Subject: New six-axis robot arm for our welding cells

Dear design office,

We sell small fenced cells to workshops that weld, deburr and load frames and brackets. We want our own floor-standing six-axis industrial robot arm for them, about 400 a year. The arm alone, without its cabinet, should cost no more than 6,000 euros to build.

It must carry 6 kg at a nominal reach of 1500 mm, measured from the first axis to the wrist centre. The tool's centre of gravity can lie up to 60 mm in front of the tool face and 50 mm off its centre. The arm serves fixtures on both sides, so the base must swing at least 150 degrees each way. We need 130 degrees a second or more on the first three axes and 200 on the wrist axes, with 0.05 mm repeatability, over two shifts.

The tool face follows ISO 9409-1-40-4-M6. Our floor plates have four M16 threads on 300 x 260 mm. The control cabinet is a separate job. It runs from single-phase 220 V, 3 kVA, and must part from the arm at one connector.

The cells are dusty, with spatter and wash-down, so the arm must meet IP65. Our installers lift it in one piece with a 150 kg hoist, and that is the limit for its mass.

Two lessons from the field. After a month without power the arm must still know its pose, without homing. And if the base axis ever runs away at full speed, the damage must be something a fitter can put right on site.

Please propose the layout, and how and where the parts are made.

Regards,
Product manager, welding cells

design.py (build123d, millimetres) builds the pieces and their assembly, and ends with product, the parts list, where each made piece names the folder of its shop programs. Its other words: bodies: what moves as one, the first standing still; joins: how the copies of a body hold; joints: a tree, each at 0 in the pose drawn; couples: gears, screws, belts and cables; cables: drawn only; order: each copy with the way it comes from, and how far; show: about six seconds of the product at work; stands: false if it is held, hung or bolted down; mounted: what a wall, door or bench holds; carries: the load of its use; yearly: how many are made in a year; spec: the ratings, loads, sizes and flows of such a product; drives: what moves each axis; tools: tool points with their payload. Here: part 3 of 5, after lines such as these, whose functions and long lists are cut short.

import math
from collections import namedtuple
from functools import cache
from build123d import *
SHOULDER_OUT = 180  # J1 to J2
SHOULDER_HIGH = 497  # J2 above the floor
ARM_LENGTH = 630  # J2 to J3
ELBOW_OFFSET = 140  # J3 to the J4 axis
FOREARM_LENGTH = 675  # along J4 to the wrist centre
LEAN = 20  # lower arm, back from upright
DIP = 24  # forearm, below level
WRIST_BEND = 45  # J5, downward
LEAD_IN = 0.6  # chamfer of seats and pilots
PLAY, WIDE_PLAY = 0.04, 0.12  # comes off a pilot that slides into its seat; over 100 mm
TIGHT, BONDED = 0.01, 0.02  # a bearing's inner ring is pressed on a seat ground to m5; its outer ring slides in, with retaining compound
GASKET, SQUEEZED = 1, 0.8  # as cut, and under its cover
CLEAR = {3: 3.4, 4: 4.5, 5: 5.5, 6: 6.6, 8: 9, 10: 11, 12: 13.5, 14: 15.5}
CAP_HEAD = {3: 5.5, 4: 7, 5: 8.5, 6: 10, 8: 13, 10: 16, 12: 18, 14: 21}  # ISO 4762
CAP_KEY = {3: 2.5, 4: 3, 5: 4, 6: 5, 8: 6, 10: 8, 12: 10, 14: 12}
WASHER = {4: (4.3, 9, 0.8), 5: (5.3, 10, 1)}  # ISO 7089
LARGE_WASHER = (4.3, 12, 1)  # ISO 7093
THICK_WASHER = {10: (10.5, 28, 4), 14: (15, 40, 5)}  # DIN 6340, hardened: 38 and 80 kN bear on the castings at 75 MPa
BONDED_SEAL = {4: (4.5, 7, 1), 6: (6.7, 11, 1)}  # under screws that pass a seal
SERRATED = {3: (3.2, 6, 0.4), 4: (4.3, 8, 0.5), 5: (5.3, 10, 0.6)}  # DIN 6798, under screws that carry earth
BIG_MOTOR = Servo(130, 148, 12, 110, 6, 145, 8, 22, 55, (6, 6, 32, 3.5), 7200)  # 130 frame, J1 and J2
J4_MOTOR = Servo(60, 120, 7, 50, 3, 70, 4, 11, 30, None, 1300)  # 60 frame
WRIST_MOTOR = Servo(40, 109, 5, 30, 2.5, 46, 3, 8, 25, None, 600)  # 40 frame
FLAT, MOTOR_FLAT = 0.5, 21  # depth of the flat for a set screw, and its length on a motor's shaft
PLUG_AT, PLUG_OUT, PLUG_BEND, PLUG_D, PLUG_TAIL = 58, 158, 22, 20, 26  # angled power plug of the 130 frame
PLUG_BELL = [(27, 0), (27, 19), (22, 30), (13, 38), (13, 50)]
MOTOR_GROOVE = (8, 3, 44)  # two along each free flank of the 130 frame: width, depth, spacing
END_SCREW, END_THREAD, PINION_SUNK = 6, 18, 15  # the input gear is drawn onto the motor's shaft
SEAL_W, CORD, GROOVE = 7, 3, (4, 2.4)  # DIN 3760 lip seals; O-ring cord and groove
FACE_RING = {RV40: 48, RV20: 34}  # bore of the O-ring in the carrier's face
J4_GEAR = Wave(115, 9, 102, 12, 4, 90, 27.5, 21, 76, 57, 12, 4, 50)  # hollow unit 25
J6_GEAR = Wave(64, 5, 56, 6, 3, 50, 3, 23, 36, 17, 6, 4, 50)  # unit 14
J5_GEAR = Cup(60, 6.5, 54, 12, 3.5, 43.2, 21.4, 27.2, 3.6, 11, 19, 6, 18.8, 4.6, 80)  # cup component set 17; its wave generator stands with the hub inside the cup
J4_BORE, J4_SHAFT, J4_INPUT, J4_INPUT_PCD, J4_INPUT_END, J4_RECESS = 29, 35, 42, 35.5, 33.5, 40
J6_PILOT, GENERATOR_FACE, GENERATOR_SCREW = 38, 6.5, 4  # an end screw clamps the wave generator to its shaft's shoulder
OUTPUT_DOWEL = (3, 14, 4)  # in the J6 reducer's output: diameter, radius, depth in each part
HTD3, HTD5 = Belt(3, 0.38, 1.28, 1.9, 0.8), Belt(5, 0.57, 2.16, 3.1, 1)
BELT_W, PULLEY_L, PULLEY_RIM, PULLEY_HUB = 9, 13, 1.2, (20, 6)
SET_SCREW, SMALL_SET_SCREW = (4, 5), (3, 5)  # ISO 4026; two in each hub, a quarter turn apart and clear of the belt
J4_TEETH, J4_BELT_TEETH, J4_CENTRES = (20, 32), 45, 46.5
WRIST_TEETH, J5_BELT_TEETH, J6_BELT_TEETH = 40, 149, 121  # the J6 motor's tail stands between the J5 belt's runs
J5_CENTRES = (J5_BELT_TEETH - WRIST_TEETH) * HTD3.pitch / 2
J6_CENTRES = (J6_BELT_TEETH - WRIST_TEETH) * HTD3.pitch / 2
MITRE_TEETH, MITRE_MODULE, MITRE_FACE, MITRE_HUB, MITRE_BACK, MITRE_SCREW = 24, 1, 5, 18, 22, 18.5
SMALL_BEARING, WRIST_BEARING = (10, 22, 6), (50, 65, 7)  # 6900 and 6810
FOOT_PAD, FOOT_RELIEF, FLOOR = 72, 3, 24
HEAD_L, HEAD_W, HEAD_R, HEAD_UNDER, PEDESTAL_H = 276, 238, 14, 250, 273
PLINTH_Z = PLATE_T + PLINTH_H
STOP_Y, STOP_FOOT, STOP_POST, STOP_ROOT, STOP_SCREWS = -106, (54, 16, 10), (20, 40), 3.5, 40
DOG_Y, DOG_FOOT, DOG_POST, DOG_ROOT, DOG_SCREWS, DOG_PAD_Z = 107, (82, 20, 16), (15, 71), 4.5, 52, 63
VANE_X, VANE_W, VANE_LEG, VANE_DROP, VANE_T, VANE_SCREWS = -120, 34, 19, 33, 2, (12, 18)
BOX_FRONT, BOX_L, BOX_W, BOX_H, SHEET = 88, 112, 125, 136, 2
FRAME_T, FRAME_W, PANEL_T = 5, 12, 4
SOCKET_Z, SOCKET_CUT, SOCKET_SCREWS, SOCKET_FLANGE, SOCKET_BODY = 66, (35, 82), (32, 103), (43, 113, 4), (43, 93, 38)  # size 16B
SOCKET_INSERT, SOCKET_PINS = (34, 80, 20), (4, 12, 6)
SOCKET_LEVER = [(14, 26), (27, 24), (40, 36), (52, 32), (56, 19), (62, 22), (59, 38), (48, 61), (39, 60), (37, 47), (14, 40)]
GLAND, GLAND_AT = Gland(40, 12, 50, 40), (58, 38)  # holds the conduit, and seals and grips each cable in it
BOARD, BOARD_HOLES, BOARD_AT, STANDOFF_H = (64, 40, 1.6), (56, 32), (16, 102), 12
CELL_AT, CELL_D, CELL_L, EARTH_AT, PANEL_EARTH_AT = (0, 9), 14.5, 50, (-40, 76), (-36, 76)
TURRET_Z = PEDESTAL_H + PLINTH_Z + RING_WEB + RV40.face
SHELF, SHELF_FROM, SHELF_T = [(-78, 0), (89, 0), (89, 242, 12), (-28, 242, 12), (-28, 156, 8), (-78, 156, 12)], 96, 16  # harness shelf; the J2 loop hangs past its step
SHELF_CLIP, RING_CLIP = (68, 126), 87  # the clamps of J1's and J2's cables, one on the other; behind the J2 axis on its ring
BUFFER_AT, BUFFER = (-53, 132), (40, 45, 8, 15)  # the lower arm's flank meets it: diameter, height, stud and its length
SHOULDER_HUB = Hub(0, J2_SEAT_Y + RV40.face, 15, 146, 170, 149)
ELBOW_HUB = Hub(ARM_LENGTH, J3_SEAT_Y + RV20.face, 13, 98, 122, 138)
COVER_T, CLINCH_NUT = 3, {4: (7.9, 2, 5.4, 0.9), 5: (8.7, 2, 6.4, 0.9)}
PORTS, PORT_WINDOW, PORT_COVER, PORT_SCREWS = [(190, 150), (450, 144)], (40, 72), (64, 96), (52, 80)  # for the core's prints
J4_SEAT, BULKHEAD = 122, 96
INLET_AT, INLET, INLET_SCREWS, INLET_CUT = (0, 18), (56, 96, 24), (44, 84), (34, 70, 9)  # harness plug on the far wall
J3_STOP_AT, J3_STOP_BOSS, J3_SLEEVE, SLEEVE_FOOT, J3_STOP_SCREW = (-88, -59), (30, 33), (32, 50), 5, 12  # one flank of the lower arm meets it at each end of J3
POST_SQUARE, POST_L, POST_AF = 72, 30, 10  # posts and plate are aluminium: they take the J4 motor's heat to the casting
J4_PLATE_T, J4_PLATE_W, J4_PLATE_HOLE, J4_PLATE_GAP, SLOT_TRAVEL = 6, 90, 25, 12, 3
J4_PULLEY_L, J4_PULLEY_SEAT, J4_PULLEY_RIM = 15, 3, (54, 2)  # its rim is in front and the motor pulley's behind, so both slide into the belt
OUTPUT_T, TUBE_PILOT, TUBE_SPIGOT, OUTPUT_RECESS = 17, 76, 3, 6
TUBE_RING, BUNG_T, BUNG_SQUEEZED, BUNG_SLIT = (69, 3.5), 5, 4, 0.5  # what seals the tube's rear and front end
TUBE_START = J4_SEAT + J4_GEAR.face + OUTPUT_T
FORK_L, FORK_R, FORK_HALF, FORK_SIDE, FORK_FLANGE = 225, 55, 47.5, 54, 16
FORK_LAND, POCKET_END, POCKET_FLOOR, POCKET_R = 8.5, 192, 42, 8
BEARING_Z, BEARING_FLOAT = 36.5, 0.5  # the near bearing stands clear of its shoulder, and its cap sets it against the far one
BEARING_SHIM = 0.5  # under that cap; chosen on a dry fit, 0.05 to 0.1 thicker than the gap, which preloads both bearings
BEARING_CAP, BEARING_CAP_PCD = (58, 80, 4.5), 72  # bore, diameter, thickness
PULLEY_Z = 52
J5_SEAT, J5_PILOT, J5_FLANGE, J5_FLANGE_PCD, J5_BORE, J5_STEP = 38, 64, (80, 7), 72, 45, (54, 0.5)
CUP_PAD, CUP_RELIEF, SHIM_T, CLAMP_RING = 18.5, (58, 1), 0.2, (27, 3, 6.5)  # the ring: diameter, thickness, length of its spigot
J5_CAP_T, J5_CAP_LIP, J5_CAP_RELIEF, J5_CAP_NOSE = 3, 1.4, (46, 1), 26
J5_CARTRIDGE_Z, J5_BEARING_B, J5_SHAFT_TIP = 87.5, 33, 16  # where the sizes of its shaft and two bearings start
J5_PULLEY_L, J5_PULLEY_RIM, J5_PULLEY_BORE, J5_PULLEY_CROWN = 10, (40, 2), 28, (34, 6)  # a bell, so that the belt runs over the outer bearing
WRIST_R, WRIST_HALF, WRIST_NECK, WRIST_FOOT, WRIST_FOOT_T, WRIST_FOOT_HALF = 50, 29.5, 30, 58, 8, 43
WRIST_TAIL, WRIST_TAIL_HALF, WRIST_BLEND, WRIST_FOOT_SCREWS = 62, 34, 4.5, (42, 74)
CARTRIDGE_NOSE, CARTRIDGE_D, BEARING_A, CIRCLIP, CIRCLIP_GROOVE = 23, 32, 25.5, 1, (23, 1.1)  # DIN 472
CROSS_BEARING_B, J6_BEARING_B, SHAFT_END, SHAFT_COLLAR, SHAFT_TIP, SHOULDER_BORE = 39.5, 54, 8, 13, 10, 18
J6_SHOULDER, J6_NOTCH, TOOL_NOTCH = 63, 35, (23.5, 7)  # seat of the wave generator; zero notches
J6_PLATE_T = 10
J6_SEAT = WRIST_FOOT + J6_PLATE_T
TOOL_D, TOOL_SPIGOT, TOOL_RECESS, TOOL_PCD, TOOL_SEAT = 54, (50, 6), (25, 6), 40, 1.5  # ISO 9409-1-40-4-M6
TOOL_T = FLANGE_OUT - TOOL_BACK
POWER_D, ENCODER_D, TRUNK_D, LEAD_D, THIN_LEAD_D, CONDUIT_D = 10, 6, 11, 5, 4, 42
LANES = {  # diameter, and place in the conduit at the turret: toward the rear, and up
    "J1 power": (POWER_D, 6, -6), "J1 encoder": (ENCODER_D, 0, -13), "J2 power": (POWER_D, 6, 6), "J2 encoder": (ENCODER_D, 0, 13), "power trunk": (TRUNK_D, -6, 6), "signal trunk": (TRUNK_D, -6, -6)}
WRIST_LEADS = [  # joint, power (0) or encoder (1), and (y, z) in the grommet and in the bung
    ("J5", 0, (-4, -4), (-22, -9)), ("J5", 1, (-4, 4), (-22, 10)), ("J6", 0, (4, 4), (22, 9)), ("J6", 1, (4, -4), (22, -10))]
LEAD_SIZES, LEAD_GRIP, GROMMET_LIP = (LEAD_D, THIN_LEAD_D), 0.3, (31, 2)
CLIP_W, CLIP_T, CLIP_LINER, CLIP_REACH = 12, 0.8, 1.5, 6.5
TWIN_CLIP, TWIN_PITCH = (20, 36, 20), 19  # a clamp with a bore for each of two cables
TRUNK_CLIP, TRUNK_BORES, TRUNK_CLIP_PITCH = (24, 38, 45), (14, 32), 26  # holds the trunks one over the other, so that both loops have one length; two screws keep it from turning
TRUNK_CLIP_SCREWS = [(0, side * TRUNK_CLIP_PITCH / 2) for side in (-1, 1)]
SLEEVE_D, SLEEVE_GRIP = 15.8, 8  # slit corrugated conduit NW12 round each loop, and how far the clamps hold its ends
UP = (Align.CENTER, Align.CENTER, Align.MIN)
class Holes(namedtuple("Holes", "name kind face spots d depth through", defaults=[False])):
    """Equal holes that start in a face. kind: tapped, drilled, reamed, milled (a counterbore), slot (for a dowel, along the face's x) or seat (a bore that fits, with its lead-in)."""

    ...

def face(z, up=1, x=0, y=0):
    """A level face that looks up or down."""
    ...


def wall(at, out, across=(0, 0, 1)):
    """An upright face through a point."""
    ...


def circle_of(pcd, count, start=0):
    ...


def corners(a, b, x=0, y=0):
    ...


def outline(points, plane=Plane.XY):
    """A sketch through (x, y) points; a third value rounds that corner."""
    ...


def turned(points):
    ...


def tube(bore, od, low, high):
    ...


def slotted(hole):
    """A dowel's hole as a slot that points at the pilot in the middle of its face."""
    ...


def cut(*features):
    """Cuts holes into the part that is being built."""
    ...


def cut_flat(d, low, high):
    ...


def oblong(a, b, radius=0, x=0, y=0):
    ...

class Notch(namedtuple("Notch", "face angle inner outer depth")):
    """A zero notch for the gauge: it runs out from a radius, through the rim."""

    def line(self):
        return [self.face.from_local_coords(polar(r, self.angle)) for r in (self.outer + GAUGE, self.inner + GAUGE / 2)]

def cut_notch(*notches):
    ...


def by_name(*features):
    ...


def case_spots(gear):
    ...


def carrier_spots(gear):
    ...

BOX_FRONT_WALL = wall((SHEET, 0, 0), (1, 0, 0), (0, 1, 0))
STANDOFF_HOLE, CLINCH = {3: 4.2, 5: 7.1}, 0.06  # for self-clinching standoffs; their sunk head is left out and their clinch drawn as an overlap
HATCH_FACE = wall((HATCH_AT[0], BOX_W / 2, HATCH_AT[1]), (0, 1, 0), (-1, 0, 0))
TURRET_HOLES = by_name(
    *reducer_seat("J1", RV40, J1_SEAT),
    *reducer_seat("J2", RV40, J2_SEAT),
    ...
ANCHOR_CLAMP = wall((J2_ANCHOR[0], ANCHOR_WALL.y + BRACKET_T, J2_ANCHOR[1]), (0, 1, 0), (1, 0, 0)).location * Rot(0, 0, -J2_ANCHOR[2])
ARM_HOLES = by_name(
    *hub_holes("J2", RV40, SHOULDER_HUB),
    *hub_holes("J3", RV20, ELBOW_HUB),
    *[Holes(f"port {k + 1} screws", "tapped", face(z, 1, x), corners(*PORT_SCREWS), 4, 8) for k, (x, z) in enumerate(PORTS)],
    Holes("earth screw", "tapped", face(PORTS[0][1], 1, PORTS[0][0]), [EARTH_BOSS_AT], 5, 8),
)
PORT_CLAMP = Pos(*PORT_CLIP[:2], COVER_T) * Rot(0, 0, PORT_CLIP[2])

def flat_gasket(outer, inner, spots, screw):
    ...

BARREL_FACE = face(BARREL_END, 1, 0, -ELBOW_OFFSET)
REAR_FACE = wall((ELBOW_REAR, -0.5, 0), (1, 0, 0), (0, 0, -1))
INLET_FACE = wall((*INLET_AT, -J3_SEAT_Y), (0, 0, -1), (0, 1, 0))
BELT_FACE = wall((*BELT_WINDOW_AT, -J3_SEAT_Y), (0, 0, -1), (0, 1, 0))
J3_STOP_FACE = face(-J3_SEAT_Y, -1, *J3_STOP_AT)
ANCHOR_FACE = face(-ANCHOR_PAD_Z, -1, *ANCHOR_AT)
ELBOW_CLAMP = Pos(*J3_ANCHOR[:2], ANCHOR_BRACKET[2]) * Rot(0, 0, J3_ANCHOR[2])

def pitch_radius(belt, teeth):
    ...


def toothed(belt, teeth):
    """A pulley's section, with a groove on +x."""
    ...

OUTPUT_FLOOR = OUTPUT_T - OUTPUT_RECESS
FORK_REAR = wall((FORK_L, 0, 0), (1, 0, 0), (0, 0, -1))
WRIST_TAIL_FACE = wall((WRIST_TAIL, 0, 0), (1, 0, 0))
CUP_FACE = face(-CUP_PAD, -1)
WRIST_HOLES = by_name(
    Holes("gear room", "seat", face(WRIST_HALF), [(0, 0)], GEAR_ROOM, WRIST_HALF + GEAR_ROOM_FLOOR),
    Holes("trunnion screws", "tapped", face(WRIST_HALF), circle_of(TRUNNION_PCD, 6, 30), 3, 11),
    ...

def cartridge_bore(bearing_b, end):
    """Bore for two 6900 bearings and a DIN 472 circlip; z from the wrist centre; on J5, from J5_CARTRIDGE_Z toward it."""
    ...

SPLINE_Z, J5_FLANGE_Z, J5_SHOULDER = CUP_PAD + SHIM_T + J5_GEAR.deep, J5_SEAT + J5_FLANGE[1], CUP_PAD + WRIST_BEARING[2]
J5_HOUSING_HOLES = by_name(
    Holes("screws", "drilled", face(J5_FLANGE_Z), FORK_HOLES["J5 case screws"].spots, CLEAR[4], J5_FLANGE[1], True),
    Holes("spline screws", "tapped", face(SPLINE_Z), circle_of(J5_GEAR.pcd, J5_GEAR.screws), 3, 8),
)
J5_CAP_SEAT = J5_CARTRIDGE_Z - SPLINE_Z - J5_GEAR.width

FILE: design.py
J5_CAP_BACK, J5_CAP_FLOOR, J5_CAP_END = J5_CAP_SEAT - J5_CAP_T, J5_CAP_SEAT - J5_CAP_RELIEF[1], J5_CAP_SEAT + J5_CAP_LIP
J5_CAP_SECTION = [
    (J5_CAP_NOSE / 2, CARTRIDGE_NOSE, 0.4), (J5_CAP_NOSE / 2, J5_CAP_BACK), (J5_PILOT / 2, J5_CAP_BACK, 0.4), (J5_PILOT / 2, J5_CAP_END, 0.4), (J5_GEAR.od / 2, J5_CAP_END, 0.3), (J5_GEAR.od / 2, J5_CAP_SEAT),
    (J5_CAP_RELIEF[0] / 2, J5_CAP_SEAT), (J5_CAP_RELIEF[0] / 2, J5_CAP_FLOOR), *cartridge_bore(J5_BEARING_B, J5_CAP_FLOOR)[::-1]]
J5_CAP_HOLES = by_name(Holes("screws", "drilled", face(J5_CAP_BACK, -1), J5_HOUSING_HOLES["spline screws"].spots, CLEAR[3], J5_CAP_T, True))


def make_j5_cap():
    """Centred on the circular spline; its two bearings carry the wave generator and take the belt's pull."""
    with BuildPart() as cap:
        add(turned(J5_CAP_SECTION))
        cut(*J5_CAP_HOLES.values())
    return cap.part


def set_screw_holes(z, bore, radius, screw=SET_SCREW):
    return [Holes("set screw", "tapped", wall((radius * x, radius * y, z), (x, y, 0)), [(0, 0)], screw[0], radius - bore / 2 + 1, True) for x, y in ((1, 0), (0, 1))]


J5_PULLEY_R, J5_CROWN_Z = pitch_radius(HTD3, WRIST_TEETH) - HTD3.land, J5_PULLEY_L / 2 + J5_PULLEY_RIM[1]  # z from the belt's middle
J5_PULLEY_END, J5_PULLEY_SCREW = J5_CROWN_Z + J5_PULLEY_CROWN[1], J5_CROWN_Z + J5_PULLEY_CROWN[1] / 2
J5_PULLEY_HOLES = by_name(
    Holes("bell", "milled", face(-J5_PULLEY_L / 2, -1), [(0, 0)], J5_PULLEY_BORE, J5_PULLEY_L + J5_PULLEY_RIM[1]),
    Holes("bore", "reamed", face(J5_CROWN_Z, -1), [(0, 0)], SHAFT_END, J5_PULLEY_CROWN[1], True),
)
J5_PULLEY_THREADS = set_screw_holes(J5_PULLEY_SCREW, SHAFT_END, J5_PULLEY_CROWN[0] / 2, SMALL_SET_SCREW)


def make_j5_pulley():
    with BuildPart() as pulley:
        extrude(toothed(HTD3._replace(groove=2), WRIST_TEETH), amount=J5_PULLEY_L / 2, both=True)
        add(tube(0, J5_PULLEY_RIM[0], J5_PULLEY_L / 2, J5_CROWN_Z))
        add(tube(0, J5_PULLEY_CROWN[0], J5_CROWN_Z, J5_PULLEY_END))
        cut(*J5_PULLEY_HOLES.values(), *J5_PULLEY_THREADS)
    return pulley.part


# ---- J6 gear, and the wrist's three shafts

J6_HOUSING_HOLES = by_name(
    Holes("reducer pilot", "seat", face(J6_SEAT), [(0, 0)], J6_PILOT, J6_GEAR.back + 0.5),
    Holes("reducer screws", "tapped", face(J6_SEAT), circle_of(J6_GEAR.pcd, J6_GEAR.screws, 30), 3, J6_PLATE_T, True),
    Holes("screws", "drilled", face(J6_SEAT), corners(*WRIST_FOOT_SCREWS), CLEAR[5], J6_PLATE_T, True),
)
HOUSING_NOTCH = Notch(face(WRIST_FOOT, -1), 270, J6_NOTCH, WRIST_FOOT_HALF, J6_PLATE_T + 0.3)
J6_SPIGOT = [((CARTRIDGE_D - PLAY) / 2, CARTRIDGE_NOSE, LEAD_IN), ((CARTRIDGE_D - PLAY) / 2, WRIST_FOOT)]


def make_j6_housing():
    with BuildPart() as housing:
        extrude(face(WRIST_FOOT) * oblong(2 * WRIST_HALF, 2 * WRIST_FOOT_HALF, 5), amount=J6_PLATE_T)
        add(tube(0, SHOULDER_BORE, 0, J6_SEAT), mode=Mode.SUBTRACT)
        add(tube(0, CARTRIDGE_D - 2, WRIST_FOOT, J6_SEAT), mode=Mode.SUBTRACT)
        add(turned([*J6_SPIGOT, (J6_SPIGOT[0][0], J6_SEAT), *cartridge_bore(J6_BEARING_B, J6_SEAT)[::-1]]))
        cut(*J6_HOUSING_HOLES.values())
        cut_notch(HOUSING_NOTCH)
    return housing.part


Shaft = namedtuple("Shaft", "bearing shoulder end tip", defaults=[SHAFT_TIP])
CROSS_STEPS = Shaft(CROSS_BEARING_B, PULLEY_Z, PULLEY_Z + PULLEY_L + PULLEY_HUB[1])
J6_STEPS = Shaft(J6_BEARING_B, J6_SHOULDER, J6_SEAT + GENERATOR_FACE - 0.5)
J5_GENERATOR_FACE = J5_CAP_SEAT + J5_GEAR.width + J5_GEAR.hub_out
J5_STEPS = Shaft(J5_BEARING_B, J5_CAP_SEAT, J5_GENERATOR_FACE - 0.5, J5_SHAFT_TIP)


def generator_thread(steps):
    return Holes("end screw", "tapped", face(steps.end), [(0, 0)], GENERATOR_SCREW, 10)


def shaft_section(steps):
    """A shaft, from the end that carries its mitre gear; on J5, its pulley."""
    end, seat, collar, after = (SHAFT_END - 0.02) / 2, (SMALL_BEARING[0] + TIGHT) / 2, SHAFT_COLLAR / 2, BEARING_A + SMALL_BEARING[2]
    return [(end, steps.tip, 0.3), (end, MITRE_BACK), (seat, MITRE_BACK, 0.4), (seat, after), (collar, after), (collar, steps.bearing), (seat, steps.bearing), (seat, steps.shoulder, 0.4), (end, steps.shoulder), (end, steps.end, 0.3)]


def shaft_flats(steps):
    return [(steps.tip, MITRE_BACK - 0.5), (steps.shoulder + 0.5, steps.end)]


def bevel_shaft(steps):
    with BuildPart() as shaft:
        add(turned([(0, steps.tip), *shaft_section(steps), (0, steps.end)]))
        for low, high in shaft_flats(steps):
            cut_flat(SHAFT_END, low, high)
    return shaft.part


def make_cross_shaft():
    return bevel_shaft(CROSS_STEPS)


def generator_shaft(steps):
    with BuildPart() as shaft:
        add(bevel_shaft(steps))
        cut(generator_thread(steps))
    return shaft.part


def make_j5_shaft():
    return generator_shaft(J5_STEPS)


def make_j6_shaft():
    return generator_shaft(J6_STEPS)


def dowel_hole(plane):
    """For the dowel in the J6 reducer's output; it stands on +y."""
    d, radius, depth = OUTPUT_DOWEL
    return Holes("output dowel", "reamed", plane, [(0, radius * plane.z_dir.Z)], d, depth + 0.5)


TOOL_COUNTERBORE = (7.5, 4.2)
TOOL_FLOOR = TOOL_T - TOOL_RECESS[1]
TOOL_SPIGOT_R, TOOL_SHOULDER = (TOOL_SPIGOT[0] - 0.02) / 2, TOOL_T - TOOL_SPIGOT[1]

TOOL_SECTION = [(0, TOOL_FLOOR), (TOOL_RECESS[0] / 2, TOOL_FLOOR), (TOOL_RECESS[0] / 2, TOOL_T, 1), (TOOL_SPIGOT_R, TOOL_T, 1), (TOOL_SPIGOT_R, TOOL_SHOULDER), (TOOL_D / 2, TOOL_SHOULDER, 0.4),
                (TOOL_D / 2, 0, 1), (J6_GEAR.hub / 2, 0, 0.4), (J6_GEAR.hub / 2, TOOL_SEAT), (0, TOOL_SEAT)]
TOOL_HOLES = by_name(
    Holes("counterbores", "milled", face(TOOL_FLOOR), circle_of(J6_GEAR.hub_pcd, J6_GEAR.hub_screws), *TOOL_COUNTERBORE),
    Holes("screws", "drilled", face(TOOL_FLOOR - TOOL_COUNTERBORE[1]), circle_of(J6_GEAR.hub_pcd, J6_GEAR.hub_screws), CLEAR[J6_GEAR.hub_screw], TOOL_FLOOR - TOOL_COUNTERBORE[1] - TOOL_SEAT, True),
    slotted(dowel_hole(face(TOOL_SEAT, -1))),
    Holes("tool screws", "tapped", face(TOOL_T), circle_of(TOOL_PCD, 4, 45), 6, 9),
    Holes("tool pins", "reamed", face(TOOL_T), circle_of(TOOL_PCD, 2), 6, 10),
)
FLANGE_NOTCH = Notch(face(0, -1), 270, TOOL_NOTCH[0], TOOL_D / 2, TOOL_NOTCH[1])


def make_tool_flange():
    with BuildPart() as flange:
        add(turned(TOOL_SECTION))
        cut(*TOOL_HOLES.values())
        cut_notch(FLANGE_NOTCH)
    return flange.part


# ================================================================ Bought: servo motors
# z = 0 is the flange's face, the shaft points to +z, the sockets to +x.
# The rotors' own ball bearings are drawn as plain journals


def motor_rooms(motor):
    """Ends of the winding, of the brake and of the square body."""
    return -round(0.6 * motor.length), -round(0.76 * motor.length), -round(0.85 * motor.length)


def motor_sockets(motor):
    """Middles of the power socket and of the encoder socket, and their size."""
    if motor is BIG_MOTOR:  # its power plug stands apart, and its encoder socket on the cap
        return [None, (round(0.35 * motor.side) + 1, 0, 11 - motor.length)], (22, 36, 20)
    high, wide, long = (round(share * motor.side) for share in (0.15, 0.17, 0.25))
    out, back = motor.side / 2 + high / 2, motor_rooms(motor)[2]
    if motor is WRIST_MOTOR:  # both at the body's rear end, clear of the belt that passes the cap
        return [(out, 0, back + 2.2 * long), (out, 0, back + long)], (high, wide, long)
    return [(out, 0, back + long / 2 + 2), (round(0.35 * motor.side) + high / 2 - 1.5, 0, long / 2 + 2 - motor.length)], (high, wide, long)


def motor_screw_holes(motor):
    return Holes("screws", "drilled", face(-motor.flange, -1), circle_of(motor.pcd, 4, 45), CLEAR[motor.screw], motor.flange, True)


@cache
def make_motor_housing(motor):
    side, (_, brake_end, back) = motor.side, motor_rooms(motor)
    cap, room, journal, flute = round(0.35 * side), round(0.4 * side), motor.shaft / 2 + 0.03, CAP_HEAD[motor.screw] + 2
    with BuildPart() as housing:
        shield = back + round(0.1 * side)
        for top, low, corner in ((0, -motor.flange, 0.07), (-motor.flange, shield, 0.23), (shield, back, 0.13)):  # flange, stator case, end shield
            with BuildSketch(face(top)) as square:
                Rectangle(side, side)
                chamfer(square.vertices(), round(corner * side))
            extrude(amount=low - top)
        chamfer(housing.faces().sort_by(Axis.Z)[0].edges(), round(0.03 * side))
        with BuildSketch(face(-motor.flange)):  # flutes over the screws
            with PolarLocations(motor.pcd / 2 + flute, 4, 45):
                SlotCenterToCenter(2 * flute, flute)
        extrude(amount=back, mode=Mode.SUBTRACT)
        add(turned([(0, motor.pilot_h), ((motor.pilot - PLAY) / 2, motor.pilot_h, 0.5), ((motor.pilot - PLAY) / 2, 0), (0, 0)]))
        add(turned([(0, back), (cap, back), (cap, -motor.length, round(0.03 * side)), (0, -motor.length)]))
        middles, size = motor_sockets(motor)
        with Locations(*filter(None, middles)):
            Box(*size)
        inside = [(journal, motor.pilot_h), (journal, -motor.flange), (room, -motor.flange), (room, brake_end), (journal, brake_end), (journal, back), (cap - 2, back), (cap - 2, 3 - motor.length)]
        add(turned([(0, motor.pilot_h), *inside, (0, 3 - motor.length)]), mode=Mode.SUBTRACT)
        cut(motor_screw_holes(motor))
        if motor is BIG_MOTOR:
            with BuildSketch(face(-motor.flange)):
                with PolarLocations(side / 2, 3, 90, 270):
                    with GridLocations(0, MOTOR_GROOVE[2], 1, 2):
                        Rectangle(2 * MOTOR_GROOVE[1], MOTOR_GROOVE[0])
            extrude(amount=shield + motor.flange, mode=Mode.SUBTRACT)
            foot = wall((side / 2, 0, -PLUG_AT), (1, 0, 0))
            add(foot * turned([(0, 0), *PLUG_BELL, (0, PLUG_BELL[-1][1])]))
            with BuildLine(Plane.XZ):
                FilletPolyline((side / 2, -PLUG_AT), (PLUG_OUT, -PLUG_AT), (PLUG_OUT, PLUG_BEND + PLUG_TAIL - PLUG_AT), radius=PLUG_BEND)
            with BuildSketch(foot):
                Circle(PLUG_D / 2)
            sweep()
    return housing.part


@cache
def make_motor_stator(motor):
    low, high, room, bore = motor_rooms(motor)[0], -motor.flange - 1, round(0.4 * motor.side), round(0.24 * motor.side) + 0.5
    head = round(0.08 * motor.side)  # end turns of the winding
    return turned([(bore + 1, high, 1), (room - 2, high, 1), (room - 2, high - head), (room, high - head), (room, low + head), (room - 2, low + head), (room - 2, low, 1), (bore + 1, low, 1), (bore + 1, low + head), (bore, low + head), (bore, high - head), (bore + 1, high - head)])


@cache
def make_motor_brake(motor):
    """Magnet, armature and end plate, round the rotor's friction disc."""
    (high, low, _), room, bore, slot = motor_rooms(motor), round(0.4 * motor.side), motor.shaft / 2 + 1, round(0.3 * motor.side) + 0.5
    return turned([(bore, high - 1), (room, high - 1), (room, low), (bore, low), (bore, high - 6.2), (slot, high - 6.2), (slot, high - 2.8), (bore, high - 2.8)])


@cache
def make_motor_encoder(motor):
    back, radius, bore = motor_rooms(motor)[2], round(0.35 * motor.side) - 2, motor.shaft / 2 + 0.5
    return turned([(bore, back), (radius, back), (radius - 2, back - 2), (radius - 2, back - 9), (0, back - 9), (0, back - 6), (bore, back - 6)])


def key_place(motor):
    """The middle of the key's underside."""
    return Plane((motor.shaft / 2 - motor.key[3], 0, motor.shaft_l - 3 - motor.key[2] / 2), x_dir=(0, 0, 1), z_dir=(1, 0, 0)).location


@cache
def make_key(motor):
    with BuildPart() as key:
        with BuildSketch():
            SlotOverall(motor.key[2], motor.key[0])
        extrude(amount=motor.key[1])
    return key.part


@cache
def make_motor_rotor(motor):
    (winding, _, back), r, magnets, lining = motor_rooms(motor), motor.shaft / 2, round(0.24 * motor.side), round(0.3 * motor.side)
    front, rear = -motor.flange - 1 - round(0.08 * motor.side), winding + round(0.08 * motor.side)
    with BuildPart() as rotor:
        add(turned([(0, motor.shaft_l), (r, motor.shaft_l, 0.3), (r, -motor.flange - 0.1), (r + 2, -motor.flange - 0.1), (r + 2, front), (magnets, front), (magnets, rear), (r, rear),
                    (r, winding - 3), (lining, winding - 3), (lining, winding - 6), (r, winding - 6), (r, back - 5), (0, back - 5)]))
        if motor.key:
            add(key_place(motor) * make_key(motor), mode=Mode.SUBTRACT)
            cut(end_thread(motor))
        else:
            cut_flat(motor.shaft, motor.shaft_l - MOTOR_FLAT, motor.shaft_l)
    return rotor.part


def end_thread(motor):
    return Holes("end screw", "tapped", face(motor.shaft_l), [(0, 0)], END_SCREW, END_THREAD)


# ================================================================ Bought: reducers
# z = 0 is the seat of the case, the output looks to +z.
# Teeth, pins, cranks, main bearings and oil seals inside the units are drawn as plain rings


def case_holes(gear):
    return Holes("case screws", "drilled", face(gear.flange), case_spots(gear), CLEAR[gear.screw], gear.flange, True)


def carrier_threads(gear):
    return Holes("carrier screws", "tapped", face(gear.face), carrier_spots(gear)[0], gear.hub_screw, gear.hub_screw + 10)


def pilot_ring(gear):
    """Bore of the O-ring round the pilot."""
    return gear.pilot - 2 * CORD + 1


@cache
def make_cycloid_case(gear):
    pilot, top, bore, pins = (gear.pilot - PLAY) / 2, gear.flange + gear.body_l, gear.hub / 2 + 0.05, gear.hub / 2 + 6
    groove = [(pilot, (GROOVE[0] - gear.pilot_h) / 2), (pilot_ring(gear) / 2, (GROOVE[0] - gear.pilot_h) / 2), (pilot_ring(gear) / 2, -(GROOVE[0] + gear.pilot_h) / 2), (pilot, -(GROOVE[0] + gear.pilot_h) / 2)]
    with BuildPart() as case:
        add(turned([(bore, top), (gear.body / 2, top, 1), (gear.body / 2, gear.flange), (gear.od / 2, gear.flange, 1), (gear.od / 2, 0, 1), (pilot, 0), *groove, (pilot, -gear.pilot_h, LEAD_IN),
                    (bore, -gear.pilot_h), (bore, 4), (pins, 4), (pins, gear.flange), (bore, gear.flange)]))
        cut(case_holes(gear))
    return case.part


def pinion_ends(gear):
    """The end of the motor's shaft, the foot of the pinion, and its tip."""
    end = gear.motor.shaft_l - gear.wall
    return end, end + 5, gear.face - PINION_SUNK


@cache
def make_cycloid_carrier(gear):
    hub, discs, back, ring, (_, foot, _) = (gear.hub - PLAY) / 2, gear.hub / 2 + 5.9, 2 - gear.pilot_h, FACE_RING[gear] / 2, pinion_ends(gear)
    groove = [(ring, gear.face), (ring, gear.face - GROOVE[1]), (ring + GROOVE[0], gear.face - GROOVE[1]), (ring + GROOVE[0], gear.face)]
    with BuildPart() as carrier:
        add(turned([(gear.pinion / 2 + 0.5, gear.face), *groove, (hub, gear.face, LEAD_IN), (hub, gear.flange - 0.05), (discs, gear.flange - 0.05), (discs, 4.05), (hub, 4.05), (hub, back),
                    (gear.sleeve / 2 + 1.5, back), (gear.sleeve / 2 + 1.5, foot + 2), (gear.pinion / 2 + 0.5, foot + 2)]))
        cut(carrier_threads(gear), Holes("dowel", "reamed", face(gear.face), carrier_spots(gear)[1], gear.dowel, 12))
    return carrier.part


@cache
def make_input_gear(gear):
    motor, (end, foot, tip) = gear.motor, pinion_ends(gear)
    mouth, screw = motor.pilot_h + 0.5 - gear.wall, CLEAR[END_SCREW] / 2
    with BuildPart() as pinion:
        add(turned([(motor.shaft / 2, mouth, 0.5), (gear.sleeve / 2, mouth), (gear.sleeve / 2, foot, 1.5), (gear.pinion / 2, foot), (gear.pinion / 2, tip, 1), (screw, tip), (screw, end), (motor.shaft / 2, end)]))
        with Locations((0, 0, mouth)):  # keyway, DIN 6885
            Box(motor.shaft / 2 - motor.key[3] + motor.key[1] + 0.3, motor.key[0], end - mouth, align=(Align.MIN, Align.CENTER, Align.MIN), mode=Mode.SUBTRACT)
    return pinion.part


def wave_case_holes(gear):
    return Holes("case screws", "drilled", face(gear.flange), circle_of(gear.pcd, gear.screws, 30 if gear is J6_GEAR else 0), CLEAR[gear.screw], gear.flange, True)


def wave_threads(gear):
    return Holes("output screws", "tapped", face(gear.face), circle_of(gear.hub_pcd, gear.hub_screws), gear.hub_screw, 6 if gear is J4_GEAR else 7.5)


J4_INPUT_THREADS = Holes("pulley screws", "tapped", face(-J4_INPUT_END, -1), circle_of(J4_INPUT_PCD, 6), 3, 4.5)


@cache
def make_wave_housing(gear):
    body, room, flange = (gear.body - PLAY) / 2, gear.hub / 2 + 0.1, gear.od / 2
    if gear is J4_GEAR:
        section = [(room, gear.face - 1), (body, gear.face - 1, 0.8), (body, gear.flange), (flange, gear.flange), (flange, 0), (body, 0), (body, -gear.back, 0.8), (J4_SHAFT / 2 + 0.1, -gear.back), (J4_SHAFT / 2 + 0.1, 2), (room, 2)]
    else:
        pilot, front, bore = (J6_PILOT - PLAY) / 2, gear.face - TOOL_SEAT - 0.5, gear.hub / 2 - 1  # open behind, to go over the wave generator
        section = [(room, front), (body, front, 0.8), (body, gear.flange), (flange, gear.flange, 0.4), (flange, 0), (pilot, 0), (pilot, -gear.back, 0.4), (bore, -gear.back), (bore, 0), (room, 0)]
    with BuildPart() as housing:
        add(turned(section))
        cut(wave_case_holes(gear))
    return housing.part


@cache
def make_wave_output(gear):
    hub = (gear.hub - PLAY) / 2
    if gear is J4_GEAR:
        inside = [(hub, 2.1), (J4_SHAFT / 2 + 0.1, 2.1), (J4_SHAFT / 2 + 0.1, gear.face - 2), (J4_RECESS / 2, gear.face - 2), (J4_RECESS / 2, gear.face)]
    else:  # the flexspline's cup
        rim, floor = 0.1, 10
        middle = [(4.5, floor), (4.5, floor + 3), (0, floor + 3)]  # room for the end screw's head
        inside = [(hub, rim), (hub - 1, rim), (hub - 1, floor), *middle, (0, gear.face)]
    with BuildPart() as output:
        add(turned([(hub, gear.face, 0.5), *inside]))
        cut(wave_threads(gear))
        if gear is J6_GEAR:
            cut(dowel_hole(face(gear.face)))
    return output.part


@cache
def make_wave_input(gear):
    cam = gear.hub / 2 - 1.3
    with BuildPart() as generator:
        if gear is J4_GEAR:
            bore, collar = J4_BORE / 2, (J4_INPUT - PLAY) / 2
            add(turned([(bore, gear.face + 1), (J4_SHAFT / 2, gear.face + 1, 0.5), (J4_SHAFT / 2, -gear.back - 0.1), (collar, -gear.back - 0.1), (collar, -J4_INPUT_END), (bore, -J4_INPUT_END)]))
            cut(J4_INPUT_THREADS._replace(through=True))
        else:
            foot, hub = J6_SHOULDER - J6_SEAT, SHOULDER_BORE / 2 - 1
            add(turned([(0, GENERATOR_FACE), (cam, GENERATOR_FACE, 0.3), (cam, 0.1), (hub, 0.1), (hub, foot), (0, foot)]))
            add(Pos(0, 0, -J6_SEAT) * bevel_shaft(J6_STEPS._replace(end=J6_STEPS.end + 2)), mode=Mode.SUBTRACT)  # a D-shaped bore
    return generator.part


# The J5 cup set: z = 0 is the seat of the circular spline, and the cup hangs below it
CUP_WALL, CUP_RIM, CUP_BOSS_OUT, GENERATOR_SET_Z = 0.5, 0.8, 0.3, J5_GEAR.width + J5_GEAR.hub_out / 2
GENERATOR_D, GENERATOR_RACE, GENERATOR_BALLS = 41, (35.4, 2.4), (23, 3)  # circle and width of the gap between its races; count and diameter


def make_circular_spline():
    gear = J5_GEAR
    with BuildPart() as spline:
        add(turned([(gear.teeth / 2, 0), ((gear.od - PLAY) / 2, 0, 0.3), ((gear.od - PLAY) / 2, gear.width, 0.3), (gear.teeth / 2, gear.width)]))
        cut(Holes("screws", "drilled", face(gear.width), J5_HOUSING_HOLES["spline screws"].spots, gear.hole, gear.width, True))
    return spline.part


def make_flexspline():
    gear, outside = J5_GEAR, J5_GEAR.teeth / 2 - 0.1
    low, top, floor = CUP_BOSS_OUT - gear.deep, gear.width - 0.2, gear.boss_t - gear.deep
    with BuildPart() as cup:
        add(turned([(gear.bore / 2, -gear.deep), (gear.boss / 2, -gear.deep), (gear.boss / 2, low), (outside, low, 2 * CUP_WALL), (outside, top), (outside - CUP_RIM, top), (outside - CUP_RIM, 0),
                    (outside - CUP_WALL, -1), (outside - CUP_WALL, low + CUP_WALL, CUP_WALL), (gear.boss / 2, low + CUP_WALL), (gear.boss / 2, floor), (gear.bore / 2, floor)]))
        cut(Holes("screws", "drilled", face(floor), WRIST_HOLES["J5 output screws"].spots, gear.hole, gear.boss_t, True))
    return cup.part


def make_cup_generator():
    gear, (circle, gap), (count, ball) = J5_GEAR, GENERATOR_RACE, GENERATOR_BALLS
    with BuildPart() as generator:
        add(tube(SHAFT_END, GENERATOR_D, 0, gear.width - 0.3))
        add(tube(circle - gap, circle + gap, gear.width / 2, gear.width), mode=Mode.SUBTRACT)
        with Locations((0, 0, gear.width / 2)), PolarLocations(circle / 2, count):
            Sphere(ball / 2)
        add(tube(SHAFT_END, gear.hub, 0, gear.width + gear.hub_out))
        cut(*set_screw_holes(GENERATOR_SET_Z, SHAFT_END, gear.hub / 2, SMALL_SET_SCREW))
    return generator.part


def make_friction_shim():
    with BuildPart() as shim:
        add(tube(J5_GEAR.bore + 0.2, CLAMP_RING[0], 0, SHIM_T))
        cut(Holes("screws", "drilled", face(SHIM_T), WRIST_HOLES["J5 output screws"].spots, J5_GEAR.hole, SHIM_T, True))
    return shim.part


# ================================================================ Bought: belts, pulleys, gears, bearings, seals

BELTS = {"J4": (HTD5, J4_TEETH[::-1], J4_BELT_TEETH, J4_CENTRES), "J5": (HTD3, (WRIST_TEETH,) * 2, J5_BELT_TEETH, J5_CENTRES), "J6": (HTD3, (WRIST_TEETH,) * 2, J6_BELT_TEETH, J6_CENTRES)}


def make_belt(joint):
    """The driven pulley is at the origin, the motor's on +x."""
    belt, teeth, count, centres = BELTS[joint]
    r1, r2 = (pitch_radius(belt, n) for n in teeth)
    lean = math.asin((r1 - r2) / centres)
    wrap, run = r1 * (math.pi / 2 + lean), centres * math.cos(lean)
    half = wrap + run + r2 * (math.pi / 2 - lean)

    def point(s, out):  # s along the pitch line from -x, round the upper run or, negative, the lower
        along, side = abs(s), math.copysign(1, s)
        slid = min(max(along - wrap, 0), run)
        turn = math.pi - min(along, wrap) / r1 - max(along - wrap - run, 0) / r2
        radius = r1 + (r2 - r1) * slid / run + out
        return centres * slid / run + radius * math.cos(turn), side * radius * math.sin(turn)

    tooth = [(-0.46, 0), (-0.24, 0.8), (0.24, 0.8), (0.46, 0)]
    inside = [point(k * 2 * half / count + u * belt.groove, -belt.land - depth * belt.depth) for k in range(-(count // 2), count // 2 + 1) for u, depth in tooth]
    with BuildPart() as loop:
        with BuildSketch(Plane.XY.offset(-BELT_W / 2)):
            with BuildLine():
                back = [point(s, belt.back) for s in (-wrap - run, -wrap, 0, wrap, wrap + run, half)]
                Line(back[0], back[1])
                ThreePointArc(*back[1:4])
                Line(back[3], back[4])
                ThreePointArc(back[4], back[5], back[0])
            make_face()
            add(outline(inside), mode=Mode.SUBTRACT)
        extrude(amount=BELT_W, dir=(0, 0, 1))
    return loop.part


HUB_Z = (PULLEY_L + PULLEY_HUB[1]) / 2


def set_screw_places(frame, z, shaft, screw=SET_SCREW):
    """The first bears on the flat, the second on the round."""
    out = shaft / 2 + screw[1]
    return [frame * wall((out - FLAT, 0, z), (1, 0, 0)).location, frame * wall((0, out, z), (0, 1, 0)).location]


Pulley = namedtuple("Pulley", "belt teeth bore rims hub")  # the sides that have a rim, and the side of the hub
J4_MOTOR_PULLEY = Pulley(HTD5, J4_TEETH[0], J4_MOTOR.shaft, (-1,), -1)
J5_MOTOR_PULLEY = Pulley(HTD3, WRIST_TEETH, WRIST_MOTOR.shaft, (-1,), -1)  # its rim is inboard and the J5 pulley's outboard
WRIST_MOTOR_PULLEY = Pulley(HTD3, WRIST_TEETH, WRIST_MOTOR.shaft, (), -1)  # the belt slides off it sideways
WRIST_PULLEY = Pulley(HTD3, WRIST_TEETH, SHAFT_END, (-1, 1), 1)


@cache
def make_pulley(kind):
    tip = pitch_radius(kind.belt, kind.teeth) - kind.belt.land
    with BuildPart() as pulley:
        extrude(toothed(kind.belt, kind.teeth), amount=PULLEY_L / 2, both=True)
        for side in kind.rims:
            with Locations((0, 0, side * (PULLEY_L - 1) / 2)):
                Cylinder(tip + PULLEY_RIM, 1)
        with Locations((0, 0, kind.hub * HUB_Z)):
            Cylinder(PULLEY_HUB[0] / 2, PULLEY_HUB[1])
        Hole(kind.bore / 2)
        cut(*set_screw_holes(kind.hub * HUB_Z, kind.bore, PULLEY_HUB[0] / 2))
    return pulley.part


@cache
def make_mitre_gear():
    """Straight teeth, 20 degrees; the cone's apex is the origin, and a gap lies on +x."""
    m, pitch, k = MITRE_MODULE, MITRE_TEETH * MITRE_MODULE / 2, math.sqrt(0.5)
    cone, pressure = pitch / k, math.radians(20)
    inner = 1 - MITRE_FACE / cone
    on_back = lambda high, share=1: ((pitch + high * k) * share, (pitch - high * k) * share)
    involute = lambda angle: math.tan(angle) - angle
    flank = []
    for high in (-1.25 * m, -0.6 * m, 0, 0.6 * m, 1.3 * m):
        turn = (math.pi * m / 4 + 0.04) / cone + involute(math.acos(min(cone * math.cos(pressure) / (cone + high), 1))) - involute(pressure)
        r, z = on_back((cone + high) * math.cos(turn) - cone)
        flank.append(Vector(r, (cone + high) * math.sin(turn), z))
    gap = [*flank, *[Vector(p.X, -p.Y, p.Z) for p in flank[::-1]]]
    toe, heel = on_back(-1.6 * m, inner), on_back(-2.4 * m)
    with BuildPart() as gear:
        add(turned([(SHAFT_END / 2, toe[1]), toe, on_back(m, inner), on_back(m), heel, (MITRE_HUB / 2, heel[1]), (MITRE_HUB / 2, MITRE_BACK, 0.4), (SHAFT_END / 2, MITRE_BACK)]))
        with PolarLocations(0, MITRE_TEETH):
            add(Solid.make_loft([Wire.make_polygon([p * share for p in gap]) for share in (inner - 0.05, 1.05)], True), mode=Mode.SUBTRACT)
        cut(*set_screw_holes(MITRE_SCREW, SHAFT_END, MITRE_HUB / 2))
    return gear.part


@cache
def make_inner_ring(bore, outside, width):
    race = bore + 0.32 * (outside - bore)
    return tube(bore, race, 0, width)


@cache
def make_outer_ring(bore, outside, width):
    race = bore + 0.32 * (outside - bore) + 0.6
    return turned([(race / 2, 0), (outside / 2, 0, 0.3), (outside / 2, width, 0.3), (race / 2, width)])


@cache
def make_circlip():
    outer, width, gap = CIRCLIP_GROOVE[0] / 2, 2.5, 5
    with BuildPart() as ring:
        with BuildSketch():
            Circle(outer)
            Circle(outer - width, mode=Mode.SUBTRACT)
            with Locations(*[(side * (gap / 2 + 2), 3.5 - outer) for side in (-1, 1)]):
                Circle(1.8)
                Circle(1, mode=Mode.SUBTRACT)
            Rectangle(gap, 2 * outer, align=(Align.CENTER, Align.MAX), mode=Mode.SUBTRACT)
        extrude(amount=CIRCLIP)
    return ring.part


@cache
def make_lip_seal(shaft, outside, w=SEAL_W):
    r, h = shaft / 2, (outside - shaft) / 2
    case = [(0.93, 0), (1, 0.1), (1, 0.9), (0.93, 1), (0.76, 1), (0.72, 0.95), (0.72, 0.28)]
    lip = [(0.3, 0.28), (0.25, 0.42), (0.36, 0.6), (0.36, 0.88), (0.23, 0.95), (0, 0.72), (0.2, 0.28), (0.22, 0)]
    return turned([*[(r + a * h, b * w) for a, b in case], *[(r + a * w, b * w) for a, b in lip]])


def make_bearing_shim():
    return tube(BEARING_CAP[0], WRIST_BEARING[1], 0, BEARING_SHIM)


@cache
def make_o_ring(bore, cord=CORD):
    with BuildPart() as ring:
        Torus((bore + cord) / 2, cord / 2)
    return ring.part


# ================================================================ Bought: fasteners and fittings


def hexagon(across, low, high, mode=Mode.ADD):
    extrude(face(low) * outline(circle_of(across / math.cos(math.pi / 6), 6)), amount=high - low, mode=mode)


@cache
def make_cap_screw(d, length):
    with BuildPart() as screw:
        add(turned([(0, d), (CAP_HEAD[d] / 2, d, 0.08 * d), (CAP_HEAD[d] / 2, 0), (d / 2, 0), (d / 2, -length, 0.08 * d), (0, -length)]))
        hexagon(CAP_KEY[d], 0.45 * d, d, Mode.SUBTRACT)
    return screw.part


@cache
def make_set_screw(d, length):
    with BuildPart() as screw:
        add(turned([(0, 0), (d / 2, 0), (d / 2, -length, 0.12 * d), (0, -length)]))
        hexagon(d / 2, -d / 2, 0, Mode.SUBTRACT)
    return screw.part


@cache
def make_dowel(d, length):
    return turned([(0, 0), (d / 2, 0, 0.1 * d), (d / 2, length, 0.1 * d), (0, length)])


@cache
def make_washer(d):
    return tube(*WASHER[d][:2], 0, WASHER[d][2])


@cache
def make_large_washer():
    return tube(*LARGE_WASHER[:2], 0, LARGE_WASHER[2])


@cache
def make_thick_washer(d):
    return tube(*THICK_WASHER[d][:2], 0, THICK_WASHER[d][2])


@cache
def make_bonded_seal(d):
    return tube(*BONDED_SEAL[d][:2], 0, BONDED_SEAL[d][2])  # ring and lip as one, tightened


@cache
def make_serrated_washer(d):
    return tube(*SERRATED[d][:2], 0, SERRATED[d][2])  # pressed flat, without its teeth


@cache
def make_clinch_nut(d):
    body, high, shank, sunk = CLINCH_NUT[d]
    return turned([(d / 2, high), (body / 2, high), (body / 2, 0), (shank / 2, 0), (shank / 2, -sunk), (d / 2, -sunk)])


def standoff_thread(d):
    return Holes("screw", "tapped", face(STANDOFF_H), [(0, 0)], d, {3: 5, 5: 8}[d], True)


@cache
def make_standoff(d):
    """Blind, so that the box stays shut."""
    with BuildPart() as standoff:
        Cylinder((STANDOFF_HOLE[d] + CLINCH) / 2, STANDOFF_H, align=UP)
        cut(standoff_thread(d))
    return standoff.part


POST_STUD, POST_THREAD = 8, Holes("plate screw", "tapped", face(POST_L), [(0, 0)], 5, 12)


def make_post():
    with BuildPart() as post:
        hexagon(POST_AF, 0, POST_L)
        add(tube(0, 5, -POST_STUD, 0))
        cut(POST_THREAD)
    return post.part


NIPPLE_THREAD = 5.5


def make_grease_nipple():
    with BuildPart() as nipple:
        add(turned([(1, -NIPPLE_THREAD), (3, -NIPPLE_THREAD, 0.5), (3, 3), (2.2, 5), (2.2, 6), (3.25, 7.5), (3.25, 8.5), (2, 10.5), (0, 10.5), (0, 8), (1, 8)]))
        hexagon(7, 0, 3)
        add(tube(0, 2, -1, 4), mode=Mode.SUBTRACT)
    return nipple.part


@cache
def make_buffer(d, high, stud, long):
    return turned([(0, high), (d / 2, high, d / 15), (d / 2, 0), (stud / 2, 0), (stud / 2, -long), (0, -long)])


def make_stop_sleeve():
    """Its steel core has a wide foot, on which it stays seated under J3's peak torque; tyre and core as one"""
    (d, long), core, foot, bore = J3_SLEEVE, CAP_HEAD[J3_STOP_SCREW] / 2 + 1, J3_STOP_BOSS[0] / 2, CLEAR[J3_STOP_SCREW] / 2
    return turned([(bore, 0), (foot, 0), (foot, SLEEVE_FOOT), (d / 2, SLEEVE_FOOT), (d / 2, long - 1, 1), (core, long - 1), (core, long), (bore, long)])


@cache
def make_gland():
    """Body, cap nut and the rubber insert with a hole for each cable, as one"""
    with BuildPart() as body:
        add(turned([(0, -GLAND.thread), (GLAND.d / 2, -GLAND.thread, 1), (GLAND.d / 2, 0), (GLAND.af / 2 - 0.5, 0), (GLAND.af / 2 - 0.5, GLAND.high, 2.5), (0, GLAND.high)]))
        hexagon(GLAND.af, 0, 6)
        hexagon(GLAND.af, 14, GLAND.high - 10)
        for d, across, up in LANES.values():
            with Locations((across, -up)):
                Hole(d / 2)
    return body.part


LOCKNUT_T = 5


@cache
def make_locknut():
    with BuildPart() as nut:
        hexagon(GLAND.af, -LOCKNUT_T, 0)
        Hole(GLAND.d / 2)
    return nut.part


def make_lead_grommet():
    # It is split, so that it closes round the leads; the split is left out
    (lip, thick), neck = GROMMET_LIP, J4_PLATE_HOLE / 2
    with BuildPart() as grommet:
        add(turned([(0, -thick), (lip / 2, -thick, 0.8), (lip / 2, 0), (neck, 0), (neck, J4_PLATE_T), (lip / 2, J4_PLATE_T), (lip / 2, J4_PLATE_T + thick, 0.8), (0, J4_PLATE_T + thick)]))
        for _, which, (y, z), _ in WRIST_LEADS:
            with Locations((z, y)):
                Hole(LEAD_SIZES[which] / 2)
    return grommet.part


@cache
def make_twin_clip(left, right):
    """Two cables run along x, each in a bore that squeezes it; the halves are drawn as one"""
    with BuildPart() as clip:
        extrude(oblong(*TWIN_CLIP[:2], 2), amount=TWIN_CLIP[2])
        for side, d in ((1, left), (-1, right)):
            with Locations(Pos(0, side * TWIN_PITCH / 2, TWIN_CLIP[2] / 2) * Rot(0, 90, 0)):
                Cylinder((d - LEAD_GRIP) / 2, TWIN_CLIP[0], mode=Mode.SUBTRACT)
        Hole(CLEAR[5] / 2)
    return clip.part


TRUNK_CLIP_HOLES = Holes("screws", "drilled", face(TRUNK_CLIP[2]), TRUNK_CLIP_SCREWS, CLEAR[5], TRUNK_CLIP[2], True)


@cache
def make_trunk_clip():
    """The loop leaves toward -x; its three blocks and their cover plate are drawn as one"""
    long = TRUNK_CLIP[0]
    with BuildPart() as clip:
        extrude(oblong(*TRUNK_CLIP[:2], 2), amount=TRUNK_CLIP[2])
        with Locations(*[Pos(-long / 2, 0, z) * Rot(0, 90, 0) for z in TRUNK_BORES]):
            Cylinder((TRUNK_D - LEAD_GRIP) / 2, long, align=UP, mode=Mode.SUBTRACT)
            Cylinder((SLEEVE_D - LEAD_GRIP) / 2, SLEEVE_GRIP, align=UP, mode=Mode.SUBTRACT)
        cut(TRUNK_CLIP_HOLES)
    return clip.part


def clip_screw(bundle):
    """From a P-clip's bundle to its screw."""
    return bundle / 2 + CLIP_REACH


def clip_centre(bundle):
    """From a P-clip's seat to its bundle."""
    return bundle / 2 + CLIP_LINER + CLIP_T


@cache
def make_p_clip(bundle):
    """The bundle runs along y, the screw stands on +x."""
    high, screw = clip_centre(bundle), clip_screw(bundle)
    with BuildPart() as clip:
        extrude(outline([(0, -CLIP_W / 2), (screw + 5, -CLIP_W / 2, 4), (screw + 5, CLIP_W / 2, 4), (0, CLIP_W / 2)]), amount=2 * CLIP_T)
        with Locations(Pos(0, 0, high) * Rot(90, 0, 0)):
            Cylinder(high - 0.05, CLIP_W)
            Cylinder(bundle / 2, CLIP_W, mode=Mode.SUBTRACT)
        cut(Holes("screw", "drilled", face(2 * CLIP_T), [(screw, 0)], 5.3, 2 * CLIP_T, True))
    return clip.part


def make_cell():
    return turned([(0, 0), (CELL_D / 2, 0, 0.5), (CELL_D / 2, CELL_L - 1, 0.5), (2.5, CELL_L - 1), (2.5, CELL_L), (0, CELL_L)])


TERMINAL_T, TERMINAL_L = 0.8, 16


def make_ring_terminal():
    with BuildPart() as terminal:
        with BuildSketch():
            Circle(4.5)
            Rectangle(TERMINAL_L, 4, align=(Align.MIN, Align.CENTER))
            Circle(2.65, mode=Mode.SUBTRACT)
        extrude(amount=TERMINAL_T)
        add(wall((TERMINAL_L, 0, 2.2), (-1, 0, 0)) * tube(0, 4.2, 0, 8))
    return terminal.part


SOCKET_HOLES = Holes("screws", "drilled", face(SOCKET_FLANGE[2]), corners(*SOCKET_SCREWS), CLEAR[4], SOCKET_FLANGE[2], True)


def make_base_connector():
    """Bulkhead housing of size 16B with its two levers and its pin insert; y runs along it."""
    wide, long, high = SOCKET_BODY
    with BuildPart() as connector:
        extrude(oblong(*SOCKET_FLANGE[:2], 4), amount=SOCKET_FLANGE[2])
        extrude(oblong(wide, long, 6), amount=high)
        extrude(face(high) * oblong(wide - 6, long - 6, 3), amount=-14, mode=Mode.SUBTRACT)
        extrude(oblong(*SOCKET_INSERT[:2], 3), amount=-SOCKET_INSERT[2])
        with Locations((0, 0, high - 14)):
            with GridLocations(SOCKET_PINS[2], SOCKET_PINS[2], *SOCKET_PINS[:2]):
                Cylinder(0.8, 9, align=UP)
        for end in (-1, 1):
            for side in (-1, 1):
                extrude(outline([(end * along, out) for out, along in SOCKET_LEVER], Plane.YZ.offset(side * wide / 2)), amount=3, dir=(side, 0, 0))
            with Locations((0, end * (SOCKET_LEVER[8][1] - 2), SOCKET_LEVER[8][0] + 5)):
                Box(wide, 4, 8)
        cut(SOCKET_HOLES)
    return connector.part


def make_connector_seal():
    return flat_gasket(oblong(*SOCKET_FLANGE[:2], 4), oblong(*SOCKET_CUT, 2), corners(*SOCKET_SCREWS), 4)


INLET_FLANGE, INLET_HOOD, INLET_SPIGOT, INLET_SOCKETS = 4, (34, 64), 8, (15, 4, 12, 6)  # sockets: pitch, pairs, width, height
INLET_HOLES = Holes("screws", "drilled", face(INLET_FLANGE), corners(*INLET_SCREWS), CLEAR[4], INLET_FLANGE, True)


def make_elbow_plug():
    """Right-angle hood on its bulkhead socket; the trunks enter along y. Inside, each of the elbow's eight leads has a keyed socket of its own."""
    with BuildPart() as plug:
        extrude(oblong(*INLET[:2], 5), amount=INLET_FLANGE)
        extrude(oblong(*INLET_HOOD, 4), amount=INLET[2])
        fillet(plug.faces().sort_by(Axis.Z)[-1].edges(), 3)
        extrude(oblong(INLET_CUT[0] - 1, INLET_CUT[1] - 1, INLET_CUT[2]), amount=-INLET_SPIGOT)
        pitch, pairs, wide, high = INLET_SOCKETS
        with BuildSketch(face(-INLET_SPIGOT, -1)):
            with GridLocations(pitch, pitch, 2, pairs):
                RectangleRounded(wide, wide, 1.5)
        extrude(amount=high)
        cut(INLET_HOLES)
    return plug.part


def make_plug_seal():
    return flat_gasket(oblong(*INLET[:2], 5), oblong(*INLET_CUT), corners(*INLET_SCREWS), 4)


# ================================================================ Where the links stand


def tilted(degrees):
    return Vector(math.cos(math.radians(degrees)), 0, math.sin(math.radians(degrees)))


FLOOR_AT = Location()
PLATE = Pos(0, 0, PEDESTAL_H)
RING = PLATE * Pos(0, 0, PLINTH_Z)
STOP = RING * Pos(0, STOP_Y)
BOX = Pos(BOX_FRONT, 0, FLOOR)
BOX_REAR = BOX * wall((BOX_L, 0, 0), (1, 0, 0), (0, 1, 0)).location
PANEL = BOX_REAR * Pos(0, 0, FRAME_T + SQUEEZED)
CONNECTOR = PANEL * Pos(0, SOCKET_Z, PANEL_T + SQUEEZED)
STANDOFF_TOPS = BOX * BOX_FRONT_WALL.offset(STANDOFF_H - SHEET).location
BATTERY_BOARD = STANDOFF_TOPS * Pos(*BOARD_AT)
BATTERY_HATCH = BOX * HATCH_FACE.offset(SQUEEZED).location
CELL_STANDOFF = BATTERY_HATCH * face(COVER_T, -1, *CELL_AT).location
CELL_CLIP = CELL_STANDOFF * Pos(0, 0, STANDOFF_H) * Rot(0, 0, -90) * Pos(-clip_screw(CELL_D), 0)
CELL = CELL_CLIP * Pos(0, CELL_L / 2, clip_centre(CELL_D)) * Rot(90, 0, 0)
EARTH = STANDOFF_TOPS * Pos(*EARTH_AT) * Rot(0, 0, 90)
PANEL_EARTH = PANEL * face(PANEL_T - STANDOFF_H, -1, *PANEL_EARTH_AT).location * Rot(0, 0, 90)

TURRET = Pos(0, 0, TURRET_Z)

DOG = TURRET * face(SHELF_T + DOG_FOOT[2], -1, 0, DOG_Y).location
VANE = TURRET * Pos(VANE_X, 0)
CONDUIT = TURRET * Pos(0, 0, SHELF_T)
J2_BUFFER = TURRET * Pos(*BUFFER_AT, SHELF_T)
MOTOR_CLIPS = [TURRET * Pos(*SHELF_CLIP, SHELF_T + k * TWIN_CLIP[2]) * Rot(0, 0, 270) for k in (0, 1)] + [TURRET * TURRET_HOLES["ring clip screw"].face.location * Rot(0, 0, 180)]
ARM = Plane((-SHOULDER_OUT, 0, SHOULDER_HIGH), x_dir=tilted(90 - LEAN), z_dir=(0, 1, 0)).location
HUB_COVERS = [ARM * Pos(hub.x, 0, hub.top) for hub in (SHOULDER_HUB, ELBOW_HUB)]
PORT_COVERS = [ARM * Pos(x, 0, z + SQUEEZED) * Rot(0, 0, 180 * k) for k, (x, z) in enumerate(PORTS)]
ARM_EARTH = ARM * ARM_HOLES["earth screw"].places()[0]

ELBOW = Plane((ARM * Pos(ARM_LENGTH, 0)).position, x_dir=tilted(DIP), z_dir=(0, -1, 0)).location * Pos(0, ELBOW_OFFSET)
CAP = ELBOW * BARREL_FACE.offset(SQUEEZED).location
REAR = ELBOW * REAR_FACE.offset(SQUEEZED).location
ELBOW_PLUG = ELBOW * INLET_FACE.offset(SQUEEZED).location
BELT_LID = ELBOW * BELT_FACE.offset(SQUEEZED).location
J3_STOP = ELBOW * J3_STOP_FACE.location
ELBOW_BRACKET = ELBOW * ANCHOR_FACE.location
TRUNK_CLIPS = [CONDUIT * ANCHOR_CLAMP, *[at * PORT_CLAMP for at in PORT_COVERS], ELBOW_BRACKET * ELBOW_CLAMP]
UNDER = Pos(0, 0, -(GASKET + SQUEEZED) / 2)  # from a cover to its gasket
FORWARD = ELBOW * Rot(0, -90, 0)  # z along J4
J4_UNIT = FORWARD * Pos(0, 0, J4_SEAT)
J4_PLATE = FORWARD * Pos(0, 0, BULKHEAD - POST_L - J4_PLATE_T)
POSTS = [FORWARD * face(BULKHEAD, -1, x, y).location for x, y in corners(POST_SQUARE, POST_SQUARE)]
J4_WHEEL = J4_UNIT * Pos(0, 0, J4_PULLEY_SEAT - J4_INPUT_END - J4_PULLEY_L)
OUTPUT = J4_UNIT * Pos(0, 0, J4_GEAR.face)
GUARD = OUTPUT * Pos(0, 0, OUTPUT_FLOOR)
TUBE = FORWARD * Pos(0, 0, TUBE_START)

FORK = ELBOW * Pos(-FOREARM_LENGTH, 0)
FORK_COVERS = [FORK * face(up * (FORK_SIDE + SQUEEZED), up).location for up in (1, -1)]
WRIST_PLATES = [FORK * face(-POCKET_FLOOR, -1, J5_CENTRES).location, FORK * face(POCKET_FLOOR, 1, J6_CENTRES).location]
BEARING_LID = FORK * Pos(0, 0, POCKET_FLOOR)
J5_SIDE = FORK * face(0, -1).location  # z toward the J5 belt
J5_UNIT, J5_CARTRIDGE = J5_SIDE * Pos(0, 0, SPLINE_Z), FORK * Pos(0, 0, -J5_CARTRIDGE_Z)
BUNG = FORK * FORK_REAR.offset(-TUBE_SPIGOT - (BUNG_T + BUNG_SQUEEZED) / 2).location
WRIST = FORK * Rot(0, 0, WRIST_BEND)
CUP_SEAT = WRIST * CUP_FACE.location
J5_CUP, J5_CLAMP = CUP_SEAT * Pos(0, 0, SHIM_T + J5_GEAR.deep), CUP_SEAT * Pos(0, 0, SHIM_T + J5_GEAR.boss_t)
WRIST_BEARINGS = [FORK * Pos(0, 0, BEARING_Z), CUP_SEAT]
TAIL = WRIST * WRIST_TAIL_FACE.offset(SQUEEZED).location
TOOLWARD = WRIST * Rot(0, -90, 0)  # z along J6
J6_UNIT = TOOLWARD * Pos(0, 0, J6_SEAT)
